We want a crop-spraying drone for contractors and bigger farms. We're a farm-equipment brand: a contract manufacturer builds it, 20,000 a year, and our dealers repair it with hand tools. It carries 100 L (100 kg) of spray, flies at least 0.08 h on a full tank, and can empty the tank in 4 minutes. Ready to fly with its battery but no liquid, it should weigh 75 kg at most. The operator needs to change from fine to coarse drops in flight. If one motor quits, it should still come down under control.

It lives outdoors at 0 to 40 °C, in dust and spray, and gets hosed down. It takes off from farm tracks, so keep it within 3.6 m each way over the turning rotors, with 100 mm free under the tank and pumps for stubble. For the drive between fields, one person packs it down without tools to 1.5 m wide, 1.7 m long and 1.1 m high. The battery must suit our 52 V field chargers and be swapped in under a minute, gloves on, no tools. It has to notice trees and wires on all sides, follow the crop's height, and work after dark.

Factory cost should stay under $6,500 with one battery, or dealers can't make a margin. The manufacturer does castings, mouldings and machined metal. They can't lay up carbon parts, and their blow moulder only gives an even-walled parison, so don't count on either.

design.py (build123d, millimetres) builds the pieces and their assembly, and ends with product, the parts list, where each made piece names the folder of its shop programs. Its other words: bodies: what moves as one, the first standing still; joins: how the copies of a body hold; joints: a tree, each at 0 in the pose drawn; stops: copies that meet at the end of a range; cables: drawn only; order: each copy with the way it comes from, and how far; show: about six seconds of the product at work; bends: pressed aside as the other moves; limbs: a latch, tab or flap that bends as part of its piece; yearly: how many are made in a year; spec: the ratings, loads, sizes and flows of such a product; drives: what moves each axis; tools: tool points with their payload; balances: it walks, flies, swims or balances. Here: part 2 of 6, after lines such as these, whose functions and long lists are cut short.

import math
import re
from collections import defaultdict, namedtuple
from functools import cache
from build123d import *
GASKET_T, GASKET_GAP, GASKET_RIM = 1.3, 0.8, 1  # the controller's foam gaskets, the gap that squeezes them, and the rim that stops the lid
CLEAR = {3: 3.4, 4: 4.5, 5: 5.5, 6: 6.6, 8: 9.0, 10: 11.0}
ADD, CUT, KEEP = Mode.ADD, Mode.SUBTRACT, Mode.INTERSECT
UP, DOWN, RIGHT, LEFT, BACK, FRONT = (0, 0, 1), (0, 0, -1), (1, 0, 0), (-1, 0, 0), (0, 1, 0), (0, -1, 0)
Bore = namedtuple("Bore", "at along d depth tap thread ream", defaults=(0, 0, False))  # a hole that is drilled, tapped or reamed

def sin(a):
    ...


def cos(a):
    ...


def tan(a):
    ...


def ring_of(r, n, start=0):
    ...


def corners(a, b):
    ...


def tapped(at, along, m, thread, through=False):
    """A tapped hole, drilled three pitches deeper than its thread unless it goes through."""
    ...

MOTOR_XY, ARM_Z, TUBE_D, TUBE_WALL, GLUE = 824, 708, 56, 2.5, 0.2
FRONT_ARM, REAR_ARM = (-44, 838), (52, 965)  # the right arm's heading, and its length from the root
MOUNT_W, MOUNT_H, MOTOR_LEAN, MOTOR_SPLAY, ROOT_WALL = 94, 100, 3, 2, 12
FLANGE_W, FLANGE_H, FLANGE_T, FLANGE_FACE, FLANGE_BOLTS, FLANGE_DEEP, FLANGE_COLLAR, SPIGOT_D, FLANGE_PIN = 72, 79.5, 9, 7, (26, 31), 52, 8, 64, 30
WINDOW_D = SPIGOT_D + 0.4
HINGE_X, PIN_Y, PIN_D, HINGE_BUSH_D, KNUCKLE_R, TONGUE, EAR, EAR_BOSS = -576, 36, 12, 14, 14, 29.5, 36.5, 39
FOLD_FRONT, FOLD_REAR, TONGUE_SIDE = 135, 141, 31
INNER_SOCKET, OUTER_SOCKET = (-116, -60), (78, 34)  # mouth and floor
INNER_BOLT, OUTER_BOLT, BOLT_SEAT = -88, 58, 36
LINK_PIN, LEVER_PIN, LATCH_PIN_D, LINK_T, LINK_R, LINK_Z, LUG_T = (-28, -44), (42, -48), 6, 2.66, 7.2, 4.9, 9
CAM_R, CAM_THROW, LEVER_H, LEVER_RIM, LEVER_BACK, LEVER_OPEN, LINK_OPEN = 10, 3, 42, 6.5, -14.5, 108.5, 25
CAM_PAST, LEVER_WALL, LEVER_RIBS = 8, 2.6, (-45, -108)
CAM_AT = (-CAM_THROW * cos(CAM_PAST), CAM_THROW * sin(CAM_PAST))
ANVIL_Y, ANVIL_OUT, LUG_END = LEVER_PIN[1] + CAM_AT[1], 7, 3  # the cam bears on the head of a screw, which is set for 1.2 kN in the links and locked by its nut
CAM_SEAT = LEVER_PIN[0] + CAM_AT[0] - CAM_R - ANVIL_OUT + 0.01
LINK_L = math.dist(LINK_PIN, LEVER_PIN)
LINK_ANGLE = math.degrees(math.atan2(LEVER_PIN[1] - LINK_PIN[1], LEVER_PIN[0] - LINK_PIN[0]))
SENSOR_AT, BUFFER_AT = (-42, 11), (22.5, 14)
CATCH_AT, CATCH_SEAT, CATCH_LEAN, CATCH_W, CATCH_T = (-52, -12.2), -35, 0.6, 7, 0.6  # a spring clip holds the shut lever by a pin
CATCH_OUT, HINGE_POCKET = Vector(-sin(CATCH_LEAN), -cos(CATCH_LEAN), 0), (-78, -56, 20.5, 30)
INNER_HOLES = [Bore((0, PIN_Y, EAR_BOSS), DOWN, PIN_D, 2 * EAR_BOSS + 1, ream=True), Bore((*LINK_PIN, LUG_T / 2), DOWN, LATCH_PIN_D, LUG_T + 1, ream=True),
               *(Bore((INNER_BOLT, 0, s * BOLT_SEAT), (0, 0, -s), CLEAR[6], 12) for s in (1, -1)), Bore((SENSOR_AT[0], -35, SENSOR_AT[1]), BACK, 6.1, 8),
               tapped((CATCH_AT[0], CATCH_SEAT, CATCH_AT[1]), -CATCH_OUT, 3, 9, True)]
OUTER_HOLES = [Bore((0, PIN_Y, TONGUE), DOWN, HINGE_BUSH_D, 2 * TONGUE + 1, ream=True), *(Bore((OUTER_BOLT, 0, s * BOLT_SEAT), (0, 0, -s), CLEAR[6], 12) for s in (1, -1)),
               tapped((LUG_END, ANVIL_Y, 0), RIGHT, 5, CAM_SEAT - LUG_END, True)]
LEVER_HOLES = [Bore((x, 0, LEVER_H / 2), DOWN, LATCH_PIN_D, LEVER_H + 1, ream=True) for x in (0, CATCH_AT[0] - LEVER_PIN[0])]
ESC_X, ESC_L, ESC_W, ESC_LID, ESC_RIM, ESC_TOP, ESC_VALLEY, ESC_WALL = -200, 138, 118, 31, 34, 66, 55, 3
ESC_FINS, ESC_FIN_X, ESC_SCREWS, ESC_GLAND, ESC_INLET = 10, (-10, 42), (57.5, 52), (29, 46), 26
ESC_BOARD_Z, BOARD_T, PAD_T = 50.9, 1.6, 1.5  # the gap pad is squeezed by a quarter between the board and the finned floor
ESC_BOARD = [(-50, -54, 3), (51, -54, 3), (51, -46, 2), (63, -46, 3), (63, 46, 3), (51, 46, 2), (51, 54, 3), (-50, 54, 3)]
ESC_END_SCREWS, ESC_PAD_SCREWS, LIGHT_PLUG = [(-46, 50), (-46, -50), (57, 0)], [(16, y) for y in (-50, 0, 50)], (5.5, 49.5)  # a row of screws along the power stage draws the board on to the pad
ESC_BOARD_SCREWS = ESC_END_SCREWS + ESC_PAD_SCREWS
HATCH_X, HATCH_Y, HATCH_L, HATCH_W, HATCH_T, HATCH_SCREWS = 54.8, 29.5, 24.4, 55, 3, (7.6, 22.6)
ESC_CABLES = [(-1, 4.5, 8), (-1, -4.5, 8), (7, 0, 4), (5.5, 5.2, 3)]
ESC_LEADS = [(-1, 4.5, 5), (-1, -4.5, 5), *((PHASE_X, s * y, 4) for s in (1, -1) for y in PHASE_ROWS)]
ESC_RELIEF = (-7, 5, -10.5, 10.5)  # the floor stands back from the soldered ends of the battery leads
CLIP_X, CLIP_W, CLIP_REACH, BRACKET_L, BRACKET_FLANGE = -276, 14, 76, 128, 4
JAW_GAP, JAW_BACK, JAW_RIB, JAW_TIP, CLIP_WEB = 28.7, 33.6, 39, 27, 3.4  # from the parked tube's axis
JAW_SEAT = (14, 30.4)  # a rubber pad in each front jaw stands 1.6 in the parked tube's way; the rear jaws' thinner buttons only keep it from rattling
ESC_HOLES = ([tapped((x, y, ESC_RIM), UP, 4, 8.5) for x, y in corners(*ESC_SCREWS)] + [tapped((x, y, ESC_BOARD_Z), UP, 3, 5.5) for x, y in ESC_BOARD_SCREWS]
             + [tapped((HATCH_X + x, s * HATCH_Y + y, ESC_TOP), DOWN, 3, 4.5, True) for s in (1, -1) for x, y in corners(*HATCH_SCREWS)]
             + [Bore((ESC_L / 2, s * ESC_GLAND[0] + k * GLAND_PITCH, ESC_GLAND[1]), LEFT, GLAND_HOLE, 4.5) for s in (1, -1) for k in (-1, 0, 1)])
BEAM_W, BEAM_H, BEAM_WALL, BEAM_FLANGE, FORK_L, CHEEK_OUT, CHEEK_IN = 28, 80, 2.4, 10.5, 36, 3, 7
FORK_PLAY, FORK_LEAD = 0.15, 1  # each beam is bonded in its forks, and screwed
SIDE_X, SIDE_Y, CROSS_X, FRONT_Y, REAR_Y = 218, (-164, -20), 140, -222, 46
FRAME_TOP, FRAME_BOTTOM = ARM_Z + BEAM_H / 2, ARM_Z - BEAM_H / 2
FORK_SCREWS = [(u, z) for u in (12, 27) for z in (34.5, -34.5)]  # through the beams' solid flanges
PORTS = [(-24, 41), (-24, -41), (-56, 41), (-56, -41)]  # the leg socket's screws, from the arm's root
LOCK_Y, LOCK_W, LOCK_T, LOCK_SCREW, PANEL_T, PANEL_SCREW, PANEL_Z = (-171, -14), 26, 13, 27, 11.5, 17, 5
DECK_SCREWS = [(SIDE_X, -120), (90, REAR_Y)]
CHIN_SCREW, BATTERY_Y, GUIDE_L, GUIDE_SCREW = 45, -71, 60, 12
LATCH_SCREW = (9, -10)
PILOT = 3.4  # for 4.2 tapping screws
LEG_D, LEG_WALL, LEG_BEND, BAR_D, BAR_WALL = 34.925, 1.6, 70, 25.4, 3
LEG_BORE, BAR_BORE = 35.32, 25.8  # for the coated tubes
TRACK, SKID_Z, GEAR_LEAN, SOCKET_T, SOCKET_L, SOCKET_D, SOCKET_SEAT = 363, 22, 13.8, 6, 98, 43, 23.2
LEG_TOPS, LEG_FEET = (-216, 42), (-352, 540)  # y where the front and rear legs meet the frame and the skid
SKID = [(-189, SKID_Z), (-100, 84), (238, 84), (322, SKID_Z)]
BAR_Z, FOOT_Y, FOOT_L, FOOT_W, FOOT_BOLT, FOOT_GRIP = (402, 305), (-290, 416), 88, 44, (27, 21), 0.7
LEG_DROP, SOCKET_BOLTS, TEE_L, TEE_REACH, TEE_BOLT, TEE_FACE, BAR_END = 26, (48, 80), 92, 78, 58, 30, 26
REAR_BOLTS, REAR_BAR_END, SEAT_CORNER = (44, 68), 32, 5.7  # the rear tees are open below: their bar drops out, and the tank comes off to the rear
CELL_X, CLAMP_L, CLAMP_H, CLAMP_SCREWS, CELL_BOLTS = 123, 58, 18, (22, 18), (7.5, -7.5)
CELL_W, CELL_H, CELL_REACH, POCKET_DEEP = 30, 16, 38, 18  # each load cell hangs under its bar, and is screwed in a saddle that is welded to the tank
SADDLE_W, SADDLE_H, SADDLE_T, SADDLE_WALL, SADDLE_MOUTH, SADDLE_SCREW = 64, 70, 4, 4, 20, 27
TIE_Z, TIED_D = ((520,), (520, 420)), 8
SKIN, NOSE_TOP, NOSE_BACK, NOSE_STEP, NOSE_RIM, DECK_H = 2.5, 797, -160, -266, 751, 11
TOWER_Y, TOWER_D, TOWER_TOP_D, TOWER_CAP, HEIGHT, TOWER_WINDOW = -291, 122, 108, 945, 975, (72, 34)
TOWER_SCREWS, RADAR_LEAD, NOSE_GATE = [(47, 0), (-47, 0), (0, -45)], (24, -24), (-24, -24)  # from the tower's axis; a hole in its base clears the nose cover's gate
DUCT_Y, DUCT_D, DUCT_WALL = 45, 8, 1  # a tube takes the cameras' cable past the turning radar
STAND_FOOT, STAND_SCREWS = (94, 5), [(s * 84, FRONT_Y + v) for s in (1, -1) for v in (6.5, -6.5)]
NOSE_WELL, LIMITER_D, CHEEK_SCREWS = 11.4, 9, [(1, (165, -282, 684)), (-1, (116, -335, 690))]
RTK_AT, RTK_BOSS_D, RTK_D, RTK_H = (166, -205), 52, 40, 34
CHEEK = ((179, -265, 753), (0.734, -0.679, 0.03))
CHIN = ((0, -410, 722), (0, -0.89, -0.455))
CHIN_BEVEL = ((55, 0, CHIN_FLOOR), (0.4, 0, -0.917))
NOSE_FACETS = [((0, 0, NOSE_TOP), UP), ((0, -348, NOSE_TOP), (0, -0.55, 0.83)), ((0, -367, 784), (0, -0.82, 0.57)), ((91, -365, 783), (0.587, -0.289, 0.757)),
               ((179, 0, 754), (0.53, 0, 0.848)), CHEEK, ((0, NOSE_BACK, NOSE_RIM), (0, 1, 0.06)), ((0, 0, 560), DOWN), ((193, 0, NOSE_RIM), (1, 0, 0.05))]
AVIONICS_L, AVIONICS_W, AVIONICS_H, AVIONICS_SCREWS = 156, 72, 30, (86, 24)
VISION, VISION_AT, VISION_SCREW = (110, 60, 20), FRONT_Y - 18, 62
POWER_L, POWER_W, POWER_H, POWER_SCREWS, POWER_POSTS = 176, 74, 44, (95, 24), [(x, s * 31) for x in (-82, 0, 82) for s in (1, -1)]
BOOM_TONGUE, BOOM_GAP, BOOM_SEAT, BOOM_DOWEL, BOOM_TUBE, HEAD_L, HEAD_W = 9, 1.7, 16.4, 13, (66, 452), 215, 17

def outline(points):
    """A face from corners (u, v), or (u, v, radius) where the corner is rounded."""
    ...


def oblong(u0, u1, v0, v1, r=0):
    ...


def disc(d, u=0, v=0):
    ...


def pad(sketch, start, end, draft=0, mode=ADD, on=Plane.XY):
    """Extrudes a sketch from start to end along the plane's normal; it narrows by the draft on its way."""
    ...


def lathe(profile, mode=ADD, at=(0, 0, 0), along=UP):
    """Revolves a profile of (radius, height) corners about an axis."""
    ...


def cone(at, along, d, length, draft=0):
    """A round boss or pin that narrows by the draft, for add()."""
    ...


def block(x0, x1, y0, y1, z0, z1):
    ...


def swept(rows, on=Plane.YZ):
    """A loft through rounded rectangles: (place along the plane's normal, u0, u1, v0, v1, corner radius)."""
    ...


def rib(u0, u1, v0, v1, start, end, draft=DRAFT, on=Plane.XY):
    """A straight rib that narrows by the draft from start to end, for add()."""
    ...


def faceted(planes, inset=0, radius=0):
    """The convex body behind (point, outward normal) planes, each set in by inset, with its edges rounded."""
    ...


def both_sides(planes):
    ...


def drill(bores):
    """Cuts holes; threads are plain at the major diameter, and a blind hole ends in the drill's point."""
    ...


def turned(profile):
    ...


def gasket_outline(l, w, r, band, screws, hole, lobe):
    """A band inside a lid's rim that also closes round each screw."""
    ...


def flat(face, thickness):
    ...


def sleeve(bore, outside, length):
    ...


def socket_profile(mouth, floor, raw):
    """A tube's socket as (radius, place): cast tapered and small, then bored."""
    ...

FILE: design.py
def hinge_room(grow=0):
    """The inside of the hinge's inner half, and the gap between its ears."""
    gap, g = TONGUE + 0.25, grow
    room = swept([(INNER_SOCKET[1] + 4 - g, -28.5 - g, 31 + g, -gap + 0.6 - g, gap - 0.6 + g, 26), (-22, -29.6 - g, 47 + g, -gap + 0.15 - g, gap - 0.15 + g, 3), (0.01, -30 - g, 47.6 + g, -gap - 0.1 - g, gap + 0.1 + g, 3)])
    reliefs = [swept([(HINGE_POCKET[1] + 3 - g, -28.2 - g, -21, *sorted((s * 17, s * (gap - 1 + g))), 1), (-20, -28.8 - g, -20.4, *sorted((s * 16.4, s * (gap - 0.4 + g))), 1)]) for s in (1, -1)]
    return room.fuse(*reliefs), swept([(-12.2, 30, 70, -gap + 0.03, gap - 0.03, 0), (0, 30, 70, -gap - 0.09, gap + 0.09, 0)])


def hinge_pockets(grow=0):
    """Above and below the shut lever."""
    x0, x1, z0, z1 = HINGE_POCKET
    return [rib(x0 - grow, x1 + grow, *sorted((s * (z0 - grow), s * (z1 + grow))), 34, 26 - grow, 2, Plane.XZ) for s in (1, -1)]


@cache
def make_hinge_inner(raw=False):
    """Tube socket that flares into a fork; its latch-side wall is the open stop, the other wall the folded stop."""
    gap, mouth, floor, x0, x1, z0, z1 = TONGUE + 0.35, *INNER_SOCKET, *HINGE_POCKET
    with BuildPart() as part:
        add(swept([(mouth, -31, 31, -31, 31, 30.5), (-76, -32.4, 32.4, -32.4, 32.4, 31.5), (-56, -33.3, 35, -33.6, 33.6, 30), (-22, -35, 52.2, -EAR + 0.4, EAR - 0.4, 8), (0, -35.5, 52.8, -EAR, EAR, 6)]))
        for s in (1, -1):
            with BuildPart(mode=Mode.PRIVATE) as ear:
                pad(outline([(0, -29), (22, -22, 6), (26, 30, 12), (15, 51.9, 8), (0, 52.3)]), s * (gap - 1), s * (EAR + 1))
                pad(outline([(0, s * gap), (30, s * (gap + 0.4)), (30, s * (EAR - 2)), (0, s * EAR)]), -60, 60, mode=KEEP, on=Plane.XZ)
            add(ear.part)
            add(swept([(-40, 28, 32, s * 33, s * 34.5, 0), (-11, 25.3, 46.7, s * 33, s * EAR_BOSS - s * 0.12, 0), (0, 25, 47, s * 33, s * EAR_BOSS, 0), (10, 25.5, 46, s * 33, s * EAR_BOSS - s * 0.12, 0)]))
            add(swept([(INNER_BOLT - 9, -5.5, 5.5, s * 29, s * (BOLT_SEAT - 0.2), 0), (INNER_BOLT + 6, -6, 6, s * 29, s * BOLT_SEAT, 0), (-22, -7, 7, s * 31, s * (BOLT_SEAT + 0.7), 0), (0, -7.3, 7.3, s * 31, s * (BOLT_SEAT + 1), 0)]))
            housing = [(x0 - 2.5, -32.3, -23.6, 15.6, 2.4), (x1 - 3, -32.7, -23.2, 15.2, 2.8), (x1 + 1, -32.8, -18, 15.1, 2.9), (-4, -33.6, -17.2, 14.3, 3.7)]
            add(swept([(x, y0, y1, *sorted((s * low, s * (z1 + wall))), 0) for x, y0, y1, low, wall in housing]))
        h, (x, z) = LUG_T / 2, CATCH_AT
        add(swept([(-72, -33, -30, 0.7 - h, h - 0.7, 0), (-38, -51.15, -31, 0.35 - h, h - 0.35, 0), (0, -51.5, -31, -h, h, 0)]))
        add(swept([(x + u, CATCH_SEAT - u * tan(CATCH_LEAN), -29, z - w, z + w, 0) for u, w in ((-6, 3.7), (-x, 4.3))]))
        add(hinge_pockets(), mode=CUT)
        add(hinge_room(), mode=CUT)
        lathe([(0, mouth), *socket_profile(mouth, floor, raw), (21, floor), (20.8, floor + 5), (0, floor + 5)], CUT, along=RIGHT)
        if not raw:
            drill(INNER_HOLES)
    return part.part


def tongue_pocket(grow=0):
    pocket = swept([(-1, -29.5 - grow, 21.6 + grow, -24.5 - grow, 24.5 + grow, 4), (OUTER_SOCKET[1] - 4 + grow, -28 - grow, 21.15 + grow, -23.6 - grow, 23.6 + grow, 6)])
    return pocket.fuse(swept([(-1, -32.4 - grow, -24, -8 - grow, 8 + grow, 2), (CAM_SEAT - 2 + grow, -31.9 - grow, -24, -7.4 - grow, 7.4 + grow, 2)]))


def link_edge(x):
    """y of the shut links' inner edge."""
    return LINK_PIN[1] + (x - LINK_PIN[0]) * tan(LINK_ANGLE) + LINK_R / cos(LINK_ANGLE)


@cache
def make_hinge_outer(raw=False):
    """Hollow tongue with the knuckle and the outer tube's socket; the lug for the cam's screw has shoulders on which the links rest."""
    mouth, floor = OUTER_SOCKET
    web = oblong(2, 21, TONGUE_SIDE - 4, PIN_Y - 2) - disc(6.2, 17.4, PIN_Y - 1.9) - oblong(17.4, 22, TONGUE_SIDE - 2, PIN_Y)
    with BuildPart() as part:
        lathe([(0, floor - 5), (29, floor - 5), (31.4, floor - 2), (31.4, mouth - 8), (34, mouth - 5), (34, mouth), (0, mouth)], along=RIGHT)
        for s in (1, -1):
            add(swept([(0, 0, floor - 1, -35, TONGUE_SIDE, 0), (s * TONGUE, 0, floor - 1.8, -34.3, TONGUE_SIDE - 0.7, 0)], Plane.XY))
            add(cone((0, PIN_Y, 0), (0, 0, s), 2 * KNUCKLE_R + 0.6, TONGUE, 1))
            add(cone((OUTER_BOLT, 0, s * 28), (0, 0, s), 15, BOLT_SEAT - 28, 3))
            pad(web.face(), 0, s * TONGUE, 1.2)
            add([cone((x, y, s * TONGUE), (0, 0, -s), d, TONGUE, 1) for x, y, d in ((12, 27.6, 6.6), (25, 25.8, 5.2))], mode=CUT)
            pad(outline([(LUG_END, -33), (CAM_SEAT, -33), (CAM_SEAT, -53.5, 0.5), (LUG_END, -53.5, 2)]), 0, s * LUG_T / 2, 0.6)
            pad(outline([(LUG_END + 1, -33), (CAM_SEAT - 1, -33), *((x, link_edge(x)) for x in (CAM_SEAT - 1, LUG_END + 1))]), 0, s * (LINK_Z + LINK_T + 1), 0.6)
            add(cone(((LUG_END + CAM_SEAT) / 2, -38.8, s * 10), (0, 0, -s), 7, 10, 2), mode=CUT)
        add(tongue_pocket(), mode=CUT)
        lathe([(0, mouth), *socket_profile(mouth, floor, raw), (21, floor), (20.8, floor - 5), (0, floor - 5)], CUT, along=RIGHT)
        if raw:
            add([cone((0, PIN_Y, s * TONGUE), (0, 0, -s), HINGE_BUSH_D - 1, TONGUE, 1) for s in (1, -1)], mode=CUT)
        else:
            drill(OUTER_HOLES)
    return part.part


@cache
def make_hinge_bush():
    return sleeve(PIN_D + 0.04, HINGE_BUSH_D + 0.04, 15)


@cache
def make_hinge_pin():
    """Head on z = 0; the lock nut on its M10 end bears on the lower ear."""
    r, grip = PIN_D / 2 - 0.015, 2 * EAR_BOSS
    with BuildPart() as part:
        lathe([(0, -grip - 14), (4.2, -grip - 14), (5, -grip - 13.2), (5, -grip + 0.5), (4.5, -grip + 0.5), (4.5, -grip + 2), (r, -grip + 3), (r, 0), (9.5, 0), (9.5, 5.5), (8.5, 6.5), (0, 6.5)])
        pad(outline(ring_of(4 / cos(30), 6)), 6.5, 2, mode=CUT)
    return part.part


def latch_pin(grip):
    r = LATCH_PIN_D / 2 - 0.02
    return turned([(0, -grip - 3), (r - 0.4, -grip - 3), (r, -grip - 2.6), (r, -grip - 0.85), (2.5, -grip - 0.85), (2.5, -grip - 0.1), (r, -grip - 0.1), (r, 0), (5, 0), (5, 1.6), (4.4, 2.2), (0, 2.2)])


@cache
def make_link_pin():
    return latch_pin(2 * (LINK_Z + LINK_T))


@cache
def make_lever_pin():
    return latch_pin(LEVER_H)


def link_outline():
    return outline([(-7.5, -LINK_R, 5), (LINK_L + LINK_R, -LINK_R, LINK_R - 0.3), (LINK_L + LINK_R, LINK_R, LINK_R - 0.3), (-7.7, LINK_R, 1.5)])


@cache
def make_latch_link():
    """Its square heel meets the hinge's wall when the link is swung out."""
    with BuildPart() as part:
        pad(link_outline(), 0, LINK_T)
        add([cone((x, 0, 0), UP, LATCH_PIN_D + 0.1, LINK_T) for x in (0, LINK_L)], mode=CUT)
    return part.part


def lever_body(wall=0):
    h = LEVER_H / 2
    return faceted([((0, LEVER_RIM + 3 * wall, 0), BACK), ((0, LEVER_BACK, 0), FRONT), ((0, 0, h), (0, -tan(1), 1)), ((0, 0, -h), (0, -tan(1), -1)), ((13, LEVER_RIM, 0), (1, -tan(2), 0)),
                    ((12.5, -7, 0), (1, -1, 0)), ((-84, LEVER_BACK, 0), (-0.25, -1, 0)), ((-124, 0, 0), (-1, -tan(3), 0)), ((-124, 0, h - 7), (-1, -0.06, 1)), ((-124, 0, 7 - h), (-1, -0.06, -1))], wall)


@cache
def make_latch_lever(raw=False):
    """A shallow tub on its pin at the origin, with two ribs for the thumb."""
    x = SENSOR_AT[0] - LEVER_PIN[0]
    with BuildPart() as part:
        add(lever_body())
        for u in LEVER_RIBS:
            back = LEVER_BACK + max(0, (-84 - u) / 4)
            add(rib(u - 1.6, u + 1.6, -15, 15, -back - 1, 1.4 - back, 12, Plane.XZ))
        add(lever_body(LEVER_WALL), mode=CUT)
        add(cone((-52, LEVER_BACK + 1, 0), BACK, 7, -LEVER_BACK - 1 - 3.45, 3))
        add(cone((x, LEVER_BACK + 2, SENSOR_AT[1]), BACK, 10.5, 13, 2))
        add(cone((x, LEVER_BACK + 15, SENSOR_AT[1]), FRONT, 6.1, 3), mode=CUT)
        add(cone((x, LEVER_BACK + 12, SENSOR_AT[1]), FRONT, 4.4, 8, 2), mode=CUT)
        if not raw:
            drill(LEVER_HOLES)
    return part.part


def cam_outline():
    (x, y), foot = CAM_AT, LEVER_BACK + LEVER_WALL + 0.03
    return outline([(x - CAM_R, foot, 1), (3, foot, 1), (x + CAM_R, foot + 4.5, 1), (x + CAM_R, y + CAM_R, CAM_R - 0.1), (x - CAM_R, y + CAM_R, CAM_R - 0.1)])


@cache
def make_latch_cam():
    """Hardened, on the lever's pin; its flat foot lies against the lever's back, and it rests a little past dead centre."""
    with BuildPart() as part:
        pad(cam_outline() - disc(LATCH_PIN_D + 0.05), -LUG_T / 2, LUG_T / 2)
    return part.part


@cache
def make_lever_catch():
    """Its jaws close behind the lever's pin; z runs out from its seat."""
    h, t = CATCH_SEAT - LEVER_PIN[1], CATCH_T
    jaw = [(3.6, t), (3.6, h - 4), (3, h), (2.2, h + 2.6), (3.8, h + 5.5)]
    half = [(3.6 + t, 0), *((x + t, z) for x, z in jaw[1:]), *jaw[::-1]]
    with BuildPart() as part:
        pad(outline(half + [(-x, z) for x, z in half[::-1]]), -CATCH_W / 2, CATCH_W / 2, on=Plane.XZ)
        add(cone((0, 0, 0), UP, 3.2, t), mode=CUT)
    return part.part


@cache
def make_lock_sensor():
    return turned([(0, -9), (3, -9), (3, 0), (4, 0), (4, 5), (0, 5)])


def ring_profile(lean):
    return [(TUBE_D / 2 + 0.05, 0), (TUBE_D / 2 + 3.8, 0), (TUBE_D / 2 + 3.8 - lean, CLIP_W), (TUBE_D / 2 + 0.05 + lean, CLIP_W)]


@cache
def make_arm_clip():
    """A ring on its own tube, and ribbed jaws at +x that snap over the tube of the other folded arm."""
    r, x, (u, seat) = TUBE_D / 2, CLIP_REACH, JAW_SEAT
    jaw = [(0, r + 0.3), (x, JAW_GAP), (x + u - 5.4, JAW_GAP), (x + u - 5.2, seat), (x + u + 5.2, seat), (x + u + 5.4, JAW_GAP), (x + u + 7, JAW_GAP),
           (x + JAW_TIP, JAW_BACK - 1.6), (x + JAW_TIP - 1, JAW_BACK + 1), (x + u + 6, JAW_BACK), (x - 20, JAW_BACK), (0, r + 3.6)]
    web = [(4, r + 1), (x - 26, JAW_RIB, 30), (x + 2, JAW_RIB, 30), (x + u + 6, JAW_BACK - 1), (x + u + 6, seat + 1), (x - 1, seat + 1)]
    with BuildPart() as part:
        lathe([(r + 0.5, 0), (r + 4.3, 0), (r + 4.15, CLIP_W), (r + 0.65, CLIP_W)], at=(x, 0, 0))
        add(swept([(0, x - 4, 130, -50, 50, 0), (CLIP_W, x - 4.2, 130, -50, 50, 0)], Plane.XY), mode=CUT)
        lathe(ring_profile(0.15))
        pad((outline(web + [(p[0], -p[1], *p[2:]) for p in web[::-1]]) - disc(TUBE_D + 3) - disc(TUBE_D + 4, x)).face(), 0, CLIP_WEB)
        for s in (1, -1):
            pad(outline([(v, s * w) for v, w in jaw]), 0, CLIP_W, 0.6)
            add(rib(x - 20, x - 10.5, *sorted((s * (r + 0.2), s * (r + 2.6))), CLIP_W, CLIP_WEB, 1), mode=CUT)
    return part.part


def jaw_face(side):
    """On the floor of a jaw's channel, where the rubber closes behind the parked tube; z points into the jaw."""
    u, seat = JAW_SEAT
    return Plane((CLIP_REACH + u, side * (seat + CLIP_W / 2 * tan(0.6)), CLIP_W / 2), z_dir=(0, side, -tan(0.6))).location


@cache
def make_antenna_ring():
    """Holds a radio antenna under a rear arm, at +x."""
    r = TUBE_D / 2
    with BuildPart() as part:
        lathe(ring_profile(0.15))
        pad(outline([(r - 1, -10), (r + 16, -10, 2), (r + 16, 10, 2), (r - 1, 10)]), 0, CLIP_W, 0.6)
        pad(oblong(r + 3.4, r + 12.6, -7, 7), CLIP_W, 0, 0.6, CUT)
        lathe([(0, 0), (r + 0.05, 0), (r + 0.2, CLIP_W), (0, CLIP_W)], CUT)
        add(cone((r - 2, 0, CLIP_W / 2), RIGHT, 6, 20), mode=CUT)
    return part.part


@cache
def make_radio_antenna():
    return turned([(0, -8), (2.9, -8), (2.9, 0), (6.5, 0), (6, 10), (5, 66, 3), (0, 66)])


def esc_relief(grow, top):
    x0, x1, y0, y1 = ESC_RELIEF
    return swept([(z, x0 - k, x1 + k, y0 - k, y1 + k, 3 + k) for z, k in ((ESC_BOARD_Z, grow + 0.3), (top + grow, grow))], Plane.XY)

def esc_rooms(grow=0):
    l, w, (a, b), g = ESC_L / 2 - ESC_WALL + grow, ESC_W / 2 - ESC_WALL + grow, ESC_FIN_X, grow
    high = ESC_TOP - ESC_WALL + g
    return [swept([(ESC_RIM - g, -l, l, -w, w, 5), (45 + g, -l + 0.3, l - 0.3, -w + 0.3, w - 0.3, 4.7)], Plane.XY),
            swept([(44, -53 - g, l - 0.3, -w + 0.3, w - 0.3, 4.7), (ESC_VALLEY - ESC_WALL + g, -52.8 - g, l - 0.5, -w + 0.5, w - 0.5, 4.5)], Plane.XY),
            *(swept([(51, u0, u1, -w + 0.5, w - 0.5, 4.5), (high - cut, u0 + 0.3, u1 - 0.3, -w + 0.8, w - 0.8, 4.2)], Plane.XY) for u0, u1, cut in ((-52.8 - g, a - 3 + g, 0), (b + 3 - g, l - 0.5, 1.5))),
            esc_relief(g, ESC_BOARD_Z + 5)]


@cache
def make_controller_case(raw=False):
    """Finned over the power stage, with two terminal windows at its outer end."""
    l, w, (a, b) = ESC_L / 2, ESC_W / 2, ESC_FIN_X
    pitch = (b - a) / (ESC_FINS + 1)
    with BuildPart() as part:
        add(swept([(ESC_RIM, -l, l, -w, w, 8), (ESC_TOP - 1.5, -l + 0.8, l - 0.8, -w + 0.8, w - 0.8, 7.2), (ESC_TOP, -l + 2, l - 2, -w + 2, w - 2, 6)], Plane.XY))
        add([rib(a - 0.3, b + 0.3, -70, 70, ESC_TOP, ESC_VALLEY), rib(-90, -55.5, -70, 70, ESC_TOP, 48)], mode=CUT)
        add([rib(a + pitch * k - 1, a + pitch * k + 1, -w + 1, w - 1, ESC_VALLEY, ESC_TOP, 1.6) for k in range(1, ESC_FINS + 1)])
        add([esc_relief(2.4, ESC_BOARD_Z + 5), *(cone((-62, y, 47.5), UP, 8, 3, 5) for y in (-38, 0, 38))])
        add(esc_rooms(), mode=CUT)
        for x, y in corners(*ESC_SCREWS):
            inner, outer = y - math.copysign(4.3, y), math.copysign(w - 1.8, y)
            pad(outline([(x - 4.3, outer), (x - 4.3, inner, 4), (x + 4, inner, 4), (x + 4, outer)]), ESC_RIM, ESC_TOP - 2 if x > 0 else ESC_RIM + 12, -1)
        add([cone((x, y, ESC_BOARD_Z), UP, 6.6, ESC_TOP - ESC_BOARD_Z - 2, -1.5) for x, y in ESC_END_SCREWS])
        add([rib(x - 2, x + 2, *sorted((y, math.copysign(w - 1.5, y))), ESC_TOP - 2, ESC_BOARD_Z + 1) for x, y in ESC_END_SCREWS if y])
        add([cone((x, y, ESC_BOARD_Z), UP, 6.6, ESC_VALLEY - ESC_BOARD_Z - 2, -1.5) for x, y in ESC_PAD_SCREWS])
        add([rib(x - pitch * 1.5, x + pitch * 1.5, y - 3.6, y + 3.6, ESC_VALLEY - 1, ESC_VALLEY + 5) for x, y in ESC_PAD_SCREWS])
        add([rib(HATCH_X - 7, HATCH_X + 7, s * HATCH_Y - 17, s * HATCH_Y + 17, ESC_TOP, ESC_TOP - 5, 2) for s in (1, -1)], mode=CUT)
        if not raw:
            drill(ESC_HOLES)
    return part.part


@cache
def make_controller_lid():
    """Closes the case and bears on the tube with two saddles; its hollow spigot keys it to the tube and leads the cables in."""
    with BuildPart() as part:
        pad(oblong(-ESC_L / 2, ESC_L / 2, -ESC_W / 2, ESC_W / 2, 8), ESC_RIM, ESC_LID, 1)
        add([rib(x - 2.2, x + 2.2, -24, 24, ESC_LID, 15, 2) for x in (48, -48)])
        add(cone((-70, 0, 0), RIGHT, TUBE_D, 140), mode=CUT)
        add(cone((0, 0, ESC_LID), DOWN, ESC_INLET - 0.3, 8.5, 0.6))
        pad(oblong(GASKET_RIM - ESC_L / 2, ESC_L / 2 - GASKET_RIM, GASKET_RIM - ESC_W / 2, ESC_W / 2 - GASKET_RIM, 8 - GASKET_RIM), ESC_RIM, ESC_RIM - GASKET_GAP, mode=CUT)
        add([cone((0, 0, 20), UP, ESC_INLET - 4.6, 14, 1), *(cone((x, y, ESC_LID), UP, CLEAR[4], ESC_WALL) for x, y in corners(*ESC_SCREWS))], mode=CUT)
    return part.part


def controller_gasket():
    return gasket_outline(ESC_L, ESC_W, 8, 2.6, corners(*ESC_SCREWS), CLEAR[4], 4.3)


@cache
def make_controller_gasket():
    return flat(controller_gasket(), GASKET_T)


@cache
def make_cable_seal():
    """Plugs the lid's spigot, and grips the four cables that pass it."""
    with BuildPart() as part:
        add(cone((0, 0, 0), UP, ESC_INLET - 4.2, 8))
        add([cone((x, y, 0), UP, d, 8) for x, y, d in ESC_CABLES], mode=CUT)
    return part.part


def terminal_gasket():
    return gasket_outline(HATCH_L, HATCH_W, 3.5, 3.4, corners(*HATCH_SCREWS), CLEAR[3], 3.6)


@cache
def make_terminal_gasket():
    return flat(terminal_gasket(), GASKET_T)


def lid_rim(l, w, r, gap=GASKET_GAP):
    """Stands under a lid, round its gasket."""
    pad(oblong(-l / 2, l / 2, -w / 2, w / 2, r) - oblong(GASKET_RIM - l / 2, l / 2 - GASKET_RIM, GASKET_RIM - w / 2, w / 2 - GASKET_RIM, r - GASKET_RIM), 0, -gap)


@cache
def make_terminal_cover():
    with BuildPart() as part:
        pad(oblong(-HATCH_L / 2, HATCH_L / 2, -HATCH_W / 2, HATCH_W / 2, 3.5), 0, HATCH_T, 3)
        lid_rim(HATCH_L, HATCH_W, 3.5)
        pad(oblong(-HATCH_L / 2 + 1, HATCH_L / 2 - 1, -18.5, 18.5, 2), HATCH_T, HATCH_T + 2, 20)
        pad(oblong(-9, 9, -16.5, 16.5, 2), 0, 2.4, 10, CUT)
        add([cone((x, y, 0), UP, CLEAR[3], HATCH_T) for x, y in corners(*HATCH_SCREWS)], mode=CUT)
    return part.part


def trough(wall=0):
    """The controller bracket's outside, or with a wall its inside."""
    r, top, a = TUBE_D / 2 + 3 - wall, ESC_LID + wall, 23
    flare = (r + top * sin(a)) / cos(a)
    with BuildPart() as part:
        pad(outline([(flare, top), (-flare, top), (0, -r / sin(a), r)]), -80, 80, on=Plane.YZ)
        add(rib(-BRACKET_L / 2 + wall, BRACKET_L / 2 - wall, -70, 70, ESC_LID + 4, -35), mode=KEEP)
    return part.part


def tube_notch():
    with BuildPart() as part:
        pad(outline([(TUBE_D / 2 / cos(2) + 35 * tan(2), 35), (-TUBE_D / 2 / cos(2) - 35 * tan(2), 35), (0, -TUBE_D / 2 / sin(2), TUBE_D / 2)]), -90, 90, on=Plane.YZ)
    return part.part


def bracket_slots():
    return [rib(x - 6.5, x + 6.5, s * 40.5 - 5.5, s * 40.5 + 5.5, ESC_LID, -10, 1) for x in (-31.5, -10.5, 10.5, 31.5) for s in (1, -1)]


@cache
def make_controller_bracket():
    """A slotted trough that holds the controller on the tube."""
    with BuildPart() as part:
        add(trough())
        pad(oblong(-BRACKET_L / 2, BRACKET_L / 2, -57.5, 57.5, 5), ESC_LID, ESC_LID - BRACKET_FLANGE, 1)
        add(trough(2.9), mode=CUT)
        add(tube_notch(), mode=CUT)
        add(bracket_slots(), mode=CUT)
        add([cone((x, y, ESC_LID), DOWN, CLEAR[4] + 0.1, BRACKET_FLANGE, 0.6) for x, y in corners(*ESC_SCREWS)], mode=CUT)
    return part.part


def board_outline(x0, x1, y0, y1):
    return [(x0, y0, 3), (x1, y0, 3), (x1, y1, 3), (x0, y1, 3)]


def bare_board(points, screws, leads):
    with BuildPart() as part:
        pad(outline(points), 0, BOARD_T)
        add([cone((x, y, 0), UP, d, BOARD_T) for x, y, d in [*((x, y, 3.2) for x, y in screws), *leads]], mode=CUT)
    return part.part


@cache
def make_controller_board():
    return bare_board(ESC_BOARD, ESC_BOARD_SCREWS, ESC_LEADS)


@cache
def make_thermal_pad():
    with BuildPart() as part:
        add(block(*ESC_FIN_X, -45, 45, 0, PAD_T))
        pad(oblong(*ESC_RELIEF, 3), 0, PAD_T, mode=CUT)
        add(cone((*ESC_PAD_SCREWS[1], 0), UP, 9, PAD_T), mode=CUT)
    return part.part


# ---------------------------------------------------------------- frame

def arm_frame(front, side=1):
    """At the motors' axis, x outward along the arm."""
    heading = (FRONT_ARM if front else REAR_ARM)[0]
    return Pos(side * MOTOR_XY, MOTOR_XY * (-1 if front else 1), ARM_Z) * Rot(0, 0, heading if side > 0 else 180 - heading)


def root_frame(front, side=1):
    return arm_frame(front, side) * Pos(-(FRONT_ARM if front else REAR_ARM)[1], 0, 0)


def at(frame, x, y=0, z=0):
    return Plane(frame).from_local_coords((x, y, z))


def heading(frame, x, y=0, z=0):
    return at(frame, x, y, z) - at(frame, 0)


def corner_section(front):
    root, e = root_frame(front), 1 if front else -1
    y_side, y_cross, w = SIDE_Y[not front], FRONT_Y if front else REAR_Y, BEAM_W / 2

    def r(u, v, radius=0):
        return (*tuple(at(root, u, e * v))[:2], radius)

    xo, xi, yo, yi = SIDE_X + w + CHEEK_OUT, SIDE_X - w - CHEEK_IN, y_cross - e * (w + CHEEK_OUT), y_cross + e * (w + CHEEK_IN)
    side_tip, cross_tip = y_side + e * FORK_L, CROSS_X - FORK_L
    cheek = [(w + FORK_PLAY + FORK_LEAD, FORK_L), (w + FORK_PLAY, FORK_L - 2 * FORK_LEAD), (w + FORK_PLAY, 0)]
    fork = cheek + [(-v, u) for v, u in cheek[::-1]]
    outer = [r(-FLANGE_FACE, 37), r(-19, 47.5, 3), *([] if front else [r(-34, 47.5, 3)]), (xo, y_side - e * 23, 3), (xo, side_tip), *((SIDE_X + v, y_side + e * u) for v, u in fork), (xi, side_tip), (xi, y_side, 3),
             (CROSS_X, yi, 3), (cross_tip, yi), *((CROSS_X - u, y_cross + e * v) for v, u in fork), (cross_tip, yo), (CROSS_X + (6 if front else 26), yo, 3), r(-19, -47.5, 3), r(-FLANGE_FACE, -37)]
    void = [r(-FLANGE_FACE - ROOT_WALL, 34, 2), r(-62, 34, 2), r(-68, 38, 2) if front else r(-66, 38, 2), (xi + 3, y_side - e * 3.5, 2), (CROSS_X + 3.5, yi - e * 2.5, 2), (CROSS_X + 3.5, y_cross + e * (0 if front else 6), 2), r(-64, -34, 2), r(-FLANGE_FACE - ROOT_WALL, -34, 2)]
    return outline(outer) - outline(void)


def corner_holes(front):
    """Both ends carry the leg socket's threads, so that a corner serves either side."""
    root, e, w = Pos(0, 0, -ARM_Z) * root_frame(front), 1 if front else -1, BEAM_W / 2
    y_side, y_cross, inward = SIDE_Y[not front], FRONT_Y if front else REAR_Y, heading(root, -1)
    holes = [tapped(at(root, -FLANGE_FACE, y, z), inward, 8, 15) for y, z in corners(*FLANGE_BOLTS)] + [Bore(at(root, -105), -inward, 25, 42)]
    holes += [tapped(at(root, u, v, s * BEAM_H / 2), (0, 0, -s), 6, 12) for u, v in PORTS for s in (1, -1)]
    for u, z in FORK_SCREWS:
        for face, way in ((Vector(SIDE_X + w + CHEEK_OUT, y_side + e * u, z), Vector(LEFT)), (Vector(CROSS_X - u, y_cross - e * (w + CHEEK_OUT), z), Vector(0, e, 0))):
            holes += [Bore(face, way, CLEAR[5], CHEEK_OUT + 1), tapped(face + way * (CHEEK_OUT + BEAM_W), way, 5, CHEEK_IN, True)]
    return holes + [tapped((SIDE_X + w + CHEEK_OUT, LOCK_Y[not front], z), LEFT, 4, 7) for z in (LOCK_SCREW, 0, -LOCK_SCREW)]


def corner(front):
    root = Pos(0, 0, -ARM_Z) * root_frame(front)
    with BuildPart() as part:
        pad(corner_section(front), -BEAM_H / 2, BEAM_H / 2)
        add(cone(at(root, -FLANGE_FACE), heading(root, -1), WINDOW_D, ROOT_WALL + 4), mode=CUT)
        drill(corner_holes(front))
    return part.part


@cache
def make_front_corner():
    return corner(True)


@cache
def make_rear_corner():
    return corner(False)


def beam_section():
    w, h = BEAM_W / 2, BEAM_H / 2
    return oblong(-w, w, -h, h, 1) - oblong(-w + BEAM_WALL, w - BEAM_WALL, BEAM_FLANGE - h, h - BEAM_FLANGE, 1.5)


def beam_holes(kind):
    """Along x from the beam's middle."""
    half, middle = ((SIDE_Y[1] - SIDE_Y[0]) / 2, sum(SIDE_Y) / 2) if kind == "side" else (CROSS_X, 0)
    top = {"side": [y - middle for y in (DECK_SCREWS[0][1], BATTERY_Y - GUIDE_SCREW, BATTERY_Y + GUIDE_SCREW)], "front": [VISION_SCREW, -VISION_SCREW], "rear": [DECK_SCREWS[1][0], -DECK_SCREWS[1][0]]}[kind]
    holes = [Bore((s * (half - u), -BEAM_W / 2, z), BACK, CLEAR[5], BEAM_W) for s in (1, -1) for u, z in FORK_SCREWS] + [Bore((x, 0, BEAM_H / 2), DOWN, PILOT, BEAM_FLANGE + 1) for x in top]
    if kind == "side":
        holes += [Bore((0, s * BEAM_W / 2, z), (0, -s, 0), PILOT, 3) for s in (1, -1) for z in (PANEL_Z + PANEL_SCREW, PANEL_Z - PANEL_SCREW)]
    if kind == "rear":
        holes += [Bore((s * LATCH_SCREW[0], -BEAM_W / 2, LATCH_SCREW[1]), BACK, PILOT, 3) for s in (1, -1)]
    if kind == "front":
        holes += [tapped((x, y - FRONT_Y, BEAM_H / 2), DOWN, 5, BEAM_FLANGE, True) for x, y in STAND_SCREWS]
        holes += [Bore((s * CHIN_SCREW, 0, -BEAM_H / 2), UP, PILOT, BEAM_FLANGE + 1) for s in (1, -1)]
        holes += [Bore((x, -BEAM_W / 2, z), BACK, PILOT, 3) for x, z in corners(*AVIONICS_SCREWS)] + [Bore((x, BEAM_W / 2, z), FRONT, PILOT, 3) for x, z in corners(*POWER_SCREWS)]
    return half, holes


def beam(kind):
    half, holes = beam_holes(kind)
    with BuildPart() as part:
        pad(beam_section(), -half, half, on=Plane.YZ)
        drill(holes)
    return part.part


@cache
def make_side_beam():
    return beam("side")


@cache
def make_front_beam():
    return beam("front")


@cache
def make_rear_beam():
    return beam("rear")


def shallow_tub(l, w, h, wall, r=4):
    """An upturned tray with its rim on z = 0."""
    add(swept([(0, -l / 2, l / 2, -w / 2, w / 2, r), (h - 1.5, -l / 2 + 0.04 * h, l / 2 - 0.04 * h, -w / 2 + 0.04 * h, w / 2 - 0.04 * h, r), (h, -l / 2 + 0.04 * h + 1.2, l / 2 - 0.04 * h - 1.2, -w / 2 + 0.04 * h + 1.2, w / 2 - 0.04 * h - 1.2, r - 1)], Plane.XY))
    pad(oblong(-l / 2 + wall, l / 2 - wall, -w / 2 + wall, w / 2 - wall, max(r - wall, 1.5) + 0.04 * h), 0, h - wall, 2.3, CUT)


def screw_wells(places, top, floor=0, d=10, wall=2.2, hole=CLEAR[4], draft=1.5):
    """Cups that reach from a cover's skin down to the face it is screwed to."""
    add([cone((x, y, floor), (0, 0, math.copysign(1, top - floor)), d + 2 * wall, abs(top - floor), -draft) for x, y in places])
    for x, y in places:
        way = math.copysign(1, top - floor)
        lathe([(0, 0), (hole / 2, 0), (hole / 2, 2.5), (d / 2, 2.5), (d / 2 + (abs(top - floor) + 20) * tan(draft), abs(top - floor) + 20), (0, abs(top - floor) + 20)], CUT, (x, y, floor), (0, 0, way))


@cache
def make_side_post():
    """Black post on each corner's flank; x is up, and the orange catch sits on its upper end."""
    with BuildPart() as part:
        shallow_tub(BEAM_H - 1, LOCK_W, LOCK_T, 2.4)
        screw_wells([(k * LOCK_SCREW, 0) for k in (1, 0, -1)], LOCK_T - 1, d=8)
    return part.part


@cache
def make_side_catch():
    with BuildPart() as part:
        pad(oblong(-9, 11, -9, 9, 3), 0, 3, 5)
        add(rib(6.5, 9.5, -8, 8, 3, 7, 3))
        add(cone((0, 0, 0), DOWN, 8, LOCK_T - 2.5, 0.6))
        add(cone((0, 0, 3), DOWN, CLEAR[4] + 0.1, LOCK_T + 0.5, 0.6), mode=CUT)
    return part.part


@cache
def make_side_panel():
    with BuildPart() as part:
        shallow_tub(BEAM_H - 20, 68, PANEL_T, 2.2)
        screw_wells([(s * PANEL_SCREW, 0) for s in (1, -1)], PANEL_T - 1, d=8.6)
    return part.part


# ---------------------------------------------------------------- landing gear

def gear_point(y, z, side=1):
    return Vector(side * (TRACK - (z - SKID_Z) * tan(GEAR_LEAN)), y, z)


def leg_line(front, side=1):
    """Where a leg's axis meets the frame's underside, and its way down."""
    top = gear_point(LEG_TOPS[not front], FRAME_BOTTOM, side)
    return top, (gear_point(LEG_FEET[not front], SKID_Z, side) - top).normalized()


def leg_point(front, z, side=1):
    top, down = leg_line(front, side)
    return top + down * ((z - top.Z) / down.Z)


def gear_plane(side=1):
    """x runs rearward along the skid, y up the leaning plane."""
    return Plane(gear_point(0, SKID_Z, side), x_dir=BACK, z_dir=(cos(GEAR_LEAN), 0, side * sin(GEAR_LEAN)))


def gear_path():
    """The side frame's corners in its own plane, from the front leg's top to the rear leg's."""
    ends = [top + down * LEG_DROP for top, down in (leg_line(True), leg_line(False))]
    points = [ends[0], *(gear_point(y, z) for y, z in [(LEG_FEET[0], SKID_Z), *SKID, (LEG_FEET[1], SKID_Z)]), ends[1]]
    return [Vector(*tuple(gear_plane().to_local_coords(p))[:2]) for p in points]


def gear_holes():
    """Cross holes for the sockets and the tees. Those of the tees lie square to the leg, in the frame's plane."""
    plane, holes = gear_plane(), []
    for front in (True, False):
        top, down = leg_line(front)
        holes += [Bore(plane.to_local_coords(top + down * s) + Vector(0, 0, 18), DOWN, CLEAR[6], 37) for s in SOCKET_BOLTS]
        tee = tee_frame(front)
        holes.append(Bore(plane.to_local_coords(at(tee, 32, 0, 18)), plane.to_local_coords(plane.origin + heading(tee, 0, 0, -1)), CLEAR[5], 37))
    return holes


def side_frame(hand):
    path = gear_path()
    with BuildLine(mode=Mode.PRIVATE) as centre:
        FilletPolyline(*path, radius=LEG_BEND)
    start = Plane(path[0], z_dir=path[1] - path[0])
    with BuildPart() as part:
        sweep(start * (disc(LEG_D) - disc(LEG_D - 2 * LEG_WALL)), centre.wire())
        drill(hand_holes(gear_holes(), hand))
    return part.part


def hand_holes(holes, hand):
    """The holes of the left-hand piece are those of the right-hand one, mirrored in z."""
    return [b._replace(at=(*tuple(b.at)[:2], hand * tuple(b.at)[2]), along=(*tuple(b.along)[:2], hand * tuple(b.along)[2])) for b in holes]


@cache
def make_right_gear():
    return side_frame(1)


@cache
def make_left_gear():
    return side_frame(-1)


def socket_frame(front, side=1):
    """z runs down the leg; y is square to the side frame's plane."""
    top, down = leg_line(front, side)
    return Plane(top, x_dir=gear_plane(side).z_dir.cross(down), z_dir=down).location


def socket_holes(front, side):
    local, root = socket_frame(front, side).inverse(), root_frame(front, side)
    return ([Bore(at(local * root, u, v, -BEAM_H / 2), heading(local, 0, 0, -1), CLEAR[6], SOCKET_T + 1) for u, v in PORTS]
            + [Bore((0, 23, s), FRONT, CLEAR[6], 46) for s in SOCKET_BOLTS])


def leg_socket(front, side, raw=False):
    """A sleeve along the leg, under a level plate that is screwed to the corner."""
    under = socket_frame(front, side).inverse() * root_frame(front, side) * Pos(0, 0, -BEAM_H / 2)
    plate = (under * oblong(-66, -9, -49, 49, 8)).outer_wire()
    drop = SOCKET_T / -heading(under, 0, 0, 1).Z
    with BuildPart() as part:
        add(Solid.make_loft([plate, Pos(0, 0, drop) * (under * oblong(-65.6, -9.4, -48.6, 48.6, 7.6)).outer_wire()], ruled=True))
        add(cone((0, 0, -30), UP, SOCKET_D + 3.4, SOCKET_L + 30, 0.8))
        add(swept([(-30, -8.5, 8.5, -24, 24, 2), (SOCKET_L, -7, 7, -22.6, 22.6, 2)], Plane.XY))
        add(under * block(-200, 200, -200, 200, 0, 100), mode=CUT)
        r = LEG_BORE / 2
        lathe([(0, SOCKET_L), (r - 0.3 * raw, SOCKET_L), (r - 1.1 * raw, LEG_DROP), (r - 2.5, LEG_DROP), (r - 2.5, LEG_DROP - 2), (r - 1.5, -40), (0, -40)], CUT)
        if not raw:
            drill(socket_holes(front, side))
    return part.part


@cache
def make_front_right_socket():
    return leg_socket(True, 1)


@cache
def make_front_left_socket():
    return leg_socket(True, -1)


@cache
def make_rear_right_socket():
    return leg_socket(False, 1)


@cache
def make_rear_left_socket():
    return leg_socket(False, -1)


def tee_frame(front, side=1):
    """On the leg's axis at the cross bar: x down the leg, y toward the other side."""
    down = leg_line(front, side)[1]
    return Plane(leg_point(front, BAR_Z[not front], side), x_dir=down, z_dir=down.cross(Vector(-side, 0, 0))).location


def bar_way(front):
    return heading(tee_frame(front).inverse(), -1)


def bar_bolts(front):
    """From the leg's axis."""
    return (TEE_BOLT,) if front else REAR_BOLTS


def bar_seat():
    """In a rear tee: y runs along the bar, and x out of the open seat."""
    return Plane((0, 0, 0), x_dir=bar_way(False).cross(Vector(UP)), z_dir=UP)


def tee_holes(front):
    bar = bar_way(front)
    holes = [Bore((32, 0, 23.5), DOWN, CLEAR[5], 47), *(Bore(bar * u + Vector(0, 0, 18.5), DOWN, CLEAR[5], 37) for u in bar_bolts(front))]
    dowels = [Bore(bar * -TEE_FACE + heading(tee_frame(front, side).inverse(), 0, BOOM_DOWEL), bar, 4, 6.6, ream=True) for side in (1, -1)]
    return holes if front else [*holes, tapped(bar * -TEE_FACE, bar, 8, TEE_FACE - LEG_D / 2, True), *dowels]


def tee(front, raw=False):
    """Forged solid with its gussets, then bored for the leg and the bar; a rear tee carries the boom on a round face."""
    bar, l = bar_way(front), TEE_L / 2
    with BuildPart() as part:
        lathe([(0, -l - 3 * raw), (17, -l - 0.5 * raw), (21, -l + 2), (21, l - 2), (17, l + 0.5 * raw), (0, l + 3 * raw)], along=RIGHT)
        lathe([(0, 0), (16.2, 0), (16.2, TEE_REACH - 2), (12.5, TEE_REACH), (0, TEE_REACH + 2 * raw)], along=bar)
        for s in (1, -1):
            lower = [(l - 5, 15), tuple(bar * 62 + Vector(12, 0))[:2]] if front else [(0, 15), tuple(bar * 62)[:2]]
            pad(outline([(-l + 5, 15), *lower, tuple(bar * 62 - Vector(12, 0))[:2]]), 0, s * 2.5, 7)
            add([cone((32, 0, s * 12), (0, 0, s), 16, 11.5, 7), *(cone(bar * u + Vector(0, 0, s * 9), (0, 0, s), 15, 9.5, 7) for u in bar_bolts(front))])
            if not front:
                pad(oblong(-3, 12, 6, TEE_REACH), 0, s * 16.4, 7, on=bar_seat())
        if not front:
            lathe([(0, 0), (18, 0), (22, TEE_FACE - 5), (21.5, TEE_FACE + 0.6 * raw), (0, TEE_FACE + 3 * raw)], along=-bar)
        if not raw:
            add([cone((-l - 5, 0, 0), RIGHT, LEG_BORE, TEE_L + 10), cone(bar * BAR_END, bar, BAR_BORE, TEE_REACH)], mode=CUT)
            if not front:
                pad(oblong(BAR_END, 2 * TEE_REACH, -BAR_BORE / 2, BAR_BORE / 2, SEAT_CORNER), 0, 20, mode=CUT, on=Plane(bar_seat().location * Plane.YZ.location))
            drill(tee_holes(front))
    return part.part


@cache
def make_front_tee():
    return tee(True)


@cache
def make_rear_tee():
    return tee(False)


def bar_clamps(front):
    """Two carry load cells, and the one in the middle of the front bar the floodlight."""
    return [CELL_X, -CELL_X, *([0] if front else [])]


def bar_holes(front):
    leg, across = leg_point(front, BAR_Z[not front]).X, heading(tee_frame(front), 0, 0, 1)
    return leg - (BAR_END if front else REAR_BAR_END), ([Bore(Vector(s * (leg - u), 0, 0) + across * 13, -across, 5.3, 27) for s in (1, -1) for u in bar_bolts(front)]
                                                        + [Bore((x + u, 0, 13), DOWN, 5.3, 27) for x in bar_clamps(front) for u in CELL_BOLTS])


def cross_bar(front):
    half, holes = bar_holes(front)
    with BuildPart() as part:
        pad(disc(BAR_D) - disc(BAR_D - 2 * BAR_WALL), -half, half, on=Plane.YZ)
        drill(holes)
    return part.part


@cache
def make_front_bar():
    return cross_bar(True)


@cache
def make_rear_bar():
    return cross_bar(False)


def foot_channel():
    """The room that the skid and the start of its bend take in a foot, open upward; the toe is at -x."""
    r = LEG_D / 2
    with BuildPart() as part:
        pad(outline([(r + 0.6, 60), (-r - 0.6, 60), (FOOT_GRIP - r, -r, r - FOOT_GRIP - 0.05), (r - FOOT_GRIP, -r, r - FOOT_GRIP - 0.05)]), -FOOT_L, FOOT_L, on=Plane.YZ)
    return part.part


@cache
def make_foot():
    """Rubber shoe under the skid, z up the side frame's plane; its cheeks pinch the skid, and a bolt over it draws their ears together."""
    r, l, (x, z) = FOOT_W / 2, FOOT_L / 2, FOOT_BOLT
    with BuildPart() as part:
        with BuildPart(mode=Mode.PRIVATE) as shoe:
            pad(outline([(r, 40), (-r, 40), (-r, -r, r - 0.05), (r, -r, r - 0.05)]), -l, l, on=Plane.YZ)
            pad(outline([(-l, 16), (-l, -r, 9), (l, -r, 5), (l, 12, 4), (x + 8, z + 9, 4), (x - 9, z + 9, 4), (x - 17, 16, 3)]), -30, 30, mode=KEEP, on=Plane.XZ)
        add(shoe.part)
        add([foot_channel(), cone((x, -r, z), BACK, CLEAR[5], FOOT_W)], mode=CUT)
    return part.part


@cache
def make_bar_clamp():
    """One half of a saddle on a cross bar; two alike are screwed together, one from each side."""
    (x, y), l = CLAMP_SCREWS, CLAMP_L / 2
    with BuildPart() as part:
        pad(outline([(-16.4, 0), (16.4, 0), (16, 16, 14), (-16, 16, 14)]), -l - 2, l + 2, on=Plane.YZ)
        pad(oblong(-l - 2, l + 2, -y - 5, y + 5), 0, 3, 3)
        add([cone((u, v, 0), UP, 8.4, 8, 2) for u, v in corners(x, y)])
        pad(oblong(-13.5, 13.5, -7, 7), 11, CLAMP_H, 4)
        add([rib(u - 2, u + 2, -17.5, 17.5, 1, CLAMP_H, 2.5) for u in (-12.5, -5.5, 5.5, 12.5)])
        add(rib(-l, l, -40, 40, 0, 30, 2), mode=KEEP)
        add([cone((-40, 0, 0), RIGHT, BAR_D, 80), *(cone((u, 0, CLAMP_H), DOWN, CLEAR[5] + 0.3, 8, 1) for u in CELL_BOLTS)], mode=CUT)
        add([cone((u, v, 8), DOWN, 3.5 if v > 0 else 2.7, 8, 1) for u, v in corners(x, y)], mode=CUT)
    return part.part


@cache
def make_load_cell():
    """A shear beam with two bolt holes in its root, tapped at its nose, which points along y."""
    w = CELL_W / 2
    with BuildPart() as part:
        pad(oblong(-w, w, 0, CELL_H, 3), 16, SADDLE_WALL + 1 - CELL_REACH - POCKET_DEEP, on=Plane.XZ)
        add([*(cone((u, 0, 0), UP, CLEAR[5], CELL_H) for u in CELL_BOLTS), cone((0, SADDLE_SCREW, 0), UP, 5, CELL_H), block(-w, w, 8, SADDLE_MOUTH - 1, CELL_H - 0.6, CELL_H)], mode=CUT)
        add([cone((s * w, 14, CELL_H / 2), (-s, 0, 0), 10, w - 2) for s in (1, -1)], mode=CUT)
    return part.part


def pocket_planes(frame):
    """The tank's pocket for a saddle, as planes."""
    w, h, lean = CELL_W / 2 + 1 + SADDLE_WALL + 0.5, CELL_H / 2 + SADDLE_WALL + 0.5, tan(2)
    planes = [((0, CELL_REACH + POCKET_DEEP, 0), BACK), ((0, 0, 0), FRONT), *(((s * w, CELL_REACH, 0), (s, lean, 0)) for s in (1, -1)), *(((0, CELL_REACH, CELL_H / 2 + s * h), (0, lean, s)) for s in (1, -1))]
    return [(at(frame, *point), heading(frame, *normal)) for point, normal in planes]


def saddle_sleeve(wall, *ends):
    """Round the cell's nose, with play across; rows of (y, how much wider)."""
    w = CELL_W / 2 + 1
    return swept([(-y, -w - wall - k, w + wall + k, -wall - k, CELL_H + wall + k, 2 + wall + k) for y, k in ends], Plane.XZ)


def saddle_holes():
    return [Bore((0, SADDLE_SCREW, -SADDLE_WALL), UP, CLEAR[6], SADDLE_WALL + 1)]


@cache
def make_tank_saddle(raw=False):
    """A plate that is welded to the tank, with a sleeve for the load cell that bears in the plane of the tank's wall."""
    face, end = CELL_REACH - SADDLE_T, CELL_REACH + POCKET_DEEP - SADDLE_WALL
    with BuildPart() as part:
        pad(oblong(-SADDLE_W / 2, SADDLE_W / 2, (CELL_H - SADDLE_H) / 2, (CELL_H + SADDLE_H) / 2, 10), -CELL_REACH, -face, 1, on=Plane.XZ)
        add(saddle_sleeve(SADDLE_WALL, (SADDLE_MOUTH, -0.08), (CELL_REACH, 0.12), (end, -0.2)))
        add(saddle_sleeve(0, (SADDLE_MOUTH, 0.15), (face, 0), (end, 0.2)), mode=CUT)
        if not raw:
            drill(saddle_holes())
    return part.part


@cache
def make_cable_tie():
    """Round a leg, and a cable at +x."""
    def loop(grow):
        big, small, reach = LEG_D / 2 + grow, TIED_D / 2 + grow, (LEG_D + TIED_D) / 2
        a = math.degrees(math.acos((big - small) / reach))
        web = outline([(big * cos(a), -big * sin(a)), (reach + small * cos(a), -small * sin(a)), (reach + small * cos(a), small * sin(a)), (big * cos(a), big * sin(a))])
        return (disc(2 * big) + web + disc(2 * small, reach)).face()

    with BuildPart() as part:
        pad(loop(1.2), -2.4, 2.4)
        pad(loop(0), -2.4, 2.4, mode=CUT)
        add(block(-LEG_D / 2 - 5, -LEG_D / 2 - 0.6, -3, 3, -3.5, 3.5))
    return part.part


def bar_point(front, x=0):
    return Pos(x, leg_point(front, BAR_Z[not front]).Y, BAR_Z[not front])


def cell_frame(front, x):
    return bar_point(front, x) * Pos(0, 0, -CLAMP_H - CELL_H) * Rot(0, 0, 0 if front else 180)


def tie_frame(front, z):
    """On a right leg, x toward its cable."""
    down = leg_line(front)[1]
    return Plane(leg_point(front, z), x_dir=down.cross(Vector(LEFT if front else BACK).cross(down)), z_dir=down).location


@cache
def make_floodlight():
    """Hangs under the front bar by two screws; five lenses look toward -y."""
    with BuildPart() as part:
        add(swept([(-14, -42, 42, -27, -3, 4), (20, -45, 45, -29, -1, 5)], Plane.XZ))
        pad(oblong(-14, 14, -10, 10, 6), 0, -5)
        add([cone((x, -20, -15), FRONT, 10, 1.5, 30) for x in range(-30, 31, 15)])
        add([cone((u, 0, 0), DOWN, 5, 14) for u in CELL_BOLTS], mode=CUT)
    return part.part

# ---------------------------------------------------------------- covers and sensors

def nose_body(inset=0):
    """Facets, and a collar that carries the tower's foot out over the brow."""
    r = TOWER_D / 2 + 2 - 0.6 * inset
    collar = Pos(0, TOWER_Y, NOSE_TOP - inset - 0.3) * turned([(0, -16), (r + 9, -16), (r, 0), (0, 0)])
    return faceted(both_sides(NOSE_FACETS), inset, 7 - inset) + collar


def nose_trim():
    """What is cut off the nose cover: beyond the chin, under the cheeks and round the frame."""
    return [faceted([(CHIN[0], tuple(-v for v in CHIN[1]))]), faceted([((0, -265, 664), (0, -0.24, 1))]), faceted([((0, NOSE_STEP, NOSE_RIM), (0, -1, 0.06)), ((0, 0, NOSE_RIM), UP)])]


def on_facet(facet, point, side=1):
    """A frame on a cover's facet nearest the point: z outward, x level."""
    (px, py, pz), (nx, ny, nz) = facet
    normal, origin, point = Vector(side * nx, ny, nz).normalized(), Vector(side * px, py, pz), Vector(side * point[0], *point[1:])
    return Plane(point - normal * (point - origin).dot(normal), x_dir=normal.cross(Vector(UP)), z_dir=normal).location


def lidar_frame():
    return on_facet(CHEEK, (146, -302, 712), -1)


def spot_frame(side):
    return on_facet(CHIN_BEVEL, (122, -280, 642), side)


def module_holes(frame, pitch):
    """Two screws and a lead for a sensor that sits on a cover."""
    return [Bore(at(frame, 0, y), heading(frame, 0, 0, -1), d, SKIN + 0.5) for y, d in ((pitch / 2, CLEAR[4]), (-pitch / 2, CLEAR[4]), (0, 7))]


def plug_notch():
    return swept([(NOSE_RIM - 1, -64, 64, -201, -100, 6), (NOSE_TOP + 1, -66, 66, -203, -100, 8)], Plane.XY)


@cache
def make_nose_cover(raw=False):
    x, y = RTK_AT
    with BuildPart() as part:
        add(nose_body())
        add([cone((s * x, y, NOSE_RIM - 1), UP, RTK_BOSS_D + 4, NOSE_TOP - NOSE_RIM + 1, 3) for s in (1, -1)])
        add([nose_body(SKIN), *(cone((s * x, y, NOSE_RIM - 2), UP, RTK_BOSS_D + 4 - 2 * SKIN, NOSE_TOP - NOSE_RIM + 2 - SKIN, 3) for s in (1, -1))], mode=CUT)
        add([*nose_trim(), plug_notch()], mode=CUT)
        add([cone((u, v, FRAME_TOP), UP, NOSE_WELL + 4, 20, -1.5) & nose_body(SKIN / 2) for u, v in nose_screws()])
        screw_wells(nose_screws(), NOSE_RIM + 3, FRAME_TOP, NOSE_WELL, 2, LIMITER_D - 0.06)
        add([cone((u, v, NOSE_TOP + 2), DOWN, d, 5.5) for u, v, d in nose_openings()], mode=CUT)
        if not raw:
            drill(nose_holes())
    return part.part


def tower_openings(lead=12):
    """For the tower's screws and its two leads, in the nose cover and in the bracket under it; the bracket's are wider, so that the leads bear only on plastic."""
    return [(u, TOWER_Y + v, d) for u, v, d in [*((u, v, CLEAR[4] + 0.3) for u, v in TOWER_SCREWS), (*RADAR_LEAD, lead), (0, DUCT_Y, lead)]]


def nose_openings():
    return [*((s * RTK_AT[0], RTK_AT[1], 8.4) for s in (1, -1)), (0, TOWER_Y, 14), *tower_openings()]


def nose_screws():
    """Over a thread in the top of each front corner."""
    x, y, z = at(root_frame(True), *PORTS[1])
    return [(x, y), (-x, y)]


def cheek_frames():
    """At the two screws that hold the nose cover's cheeks to the chin tray."""
    return [on_facet(CHEEK, point, side) for side, point in CHEEK_SCREWS]


def cheek_holes(start, d, depth):
    return [Bore(at(frame, 0, 0, -start), heading(frame, 0, 0, -1), d, depth) for frame in cheek_frames()]


def nose_holes():
    return module_holes(lidar_frame(), 40) + cheek_holes(0, CLEAR[4], SKIN + 0.5)
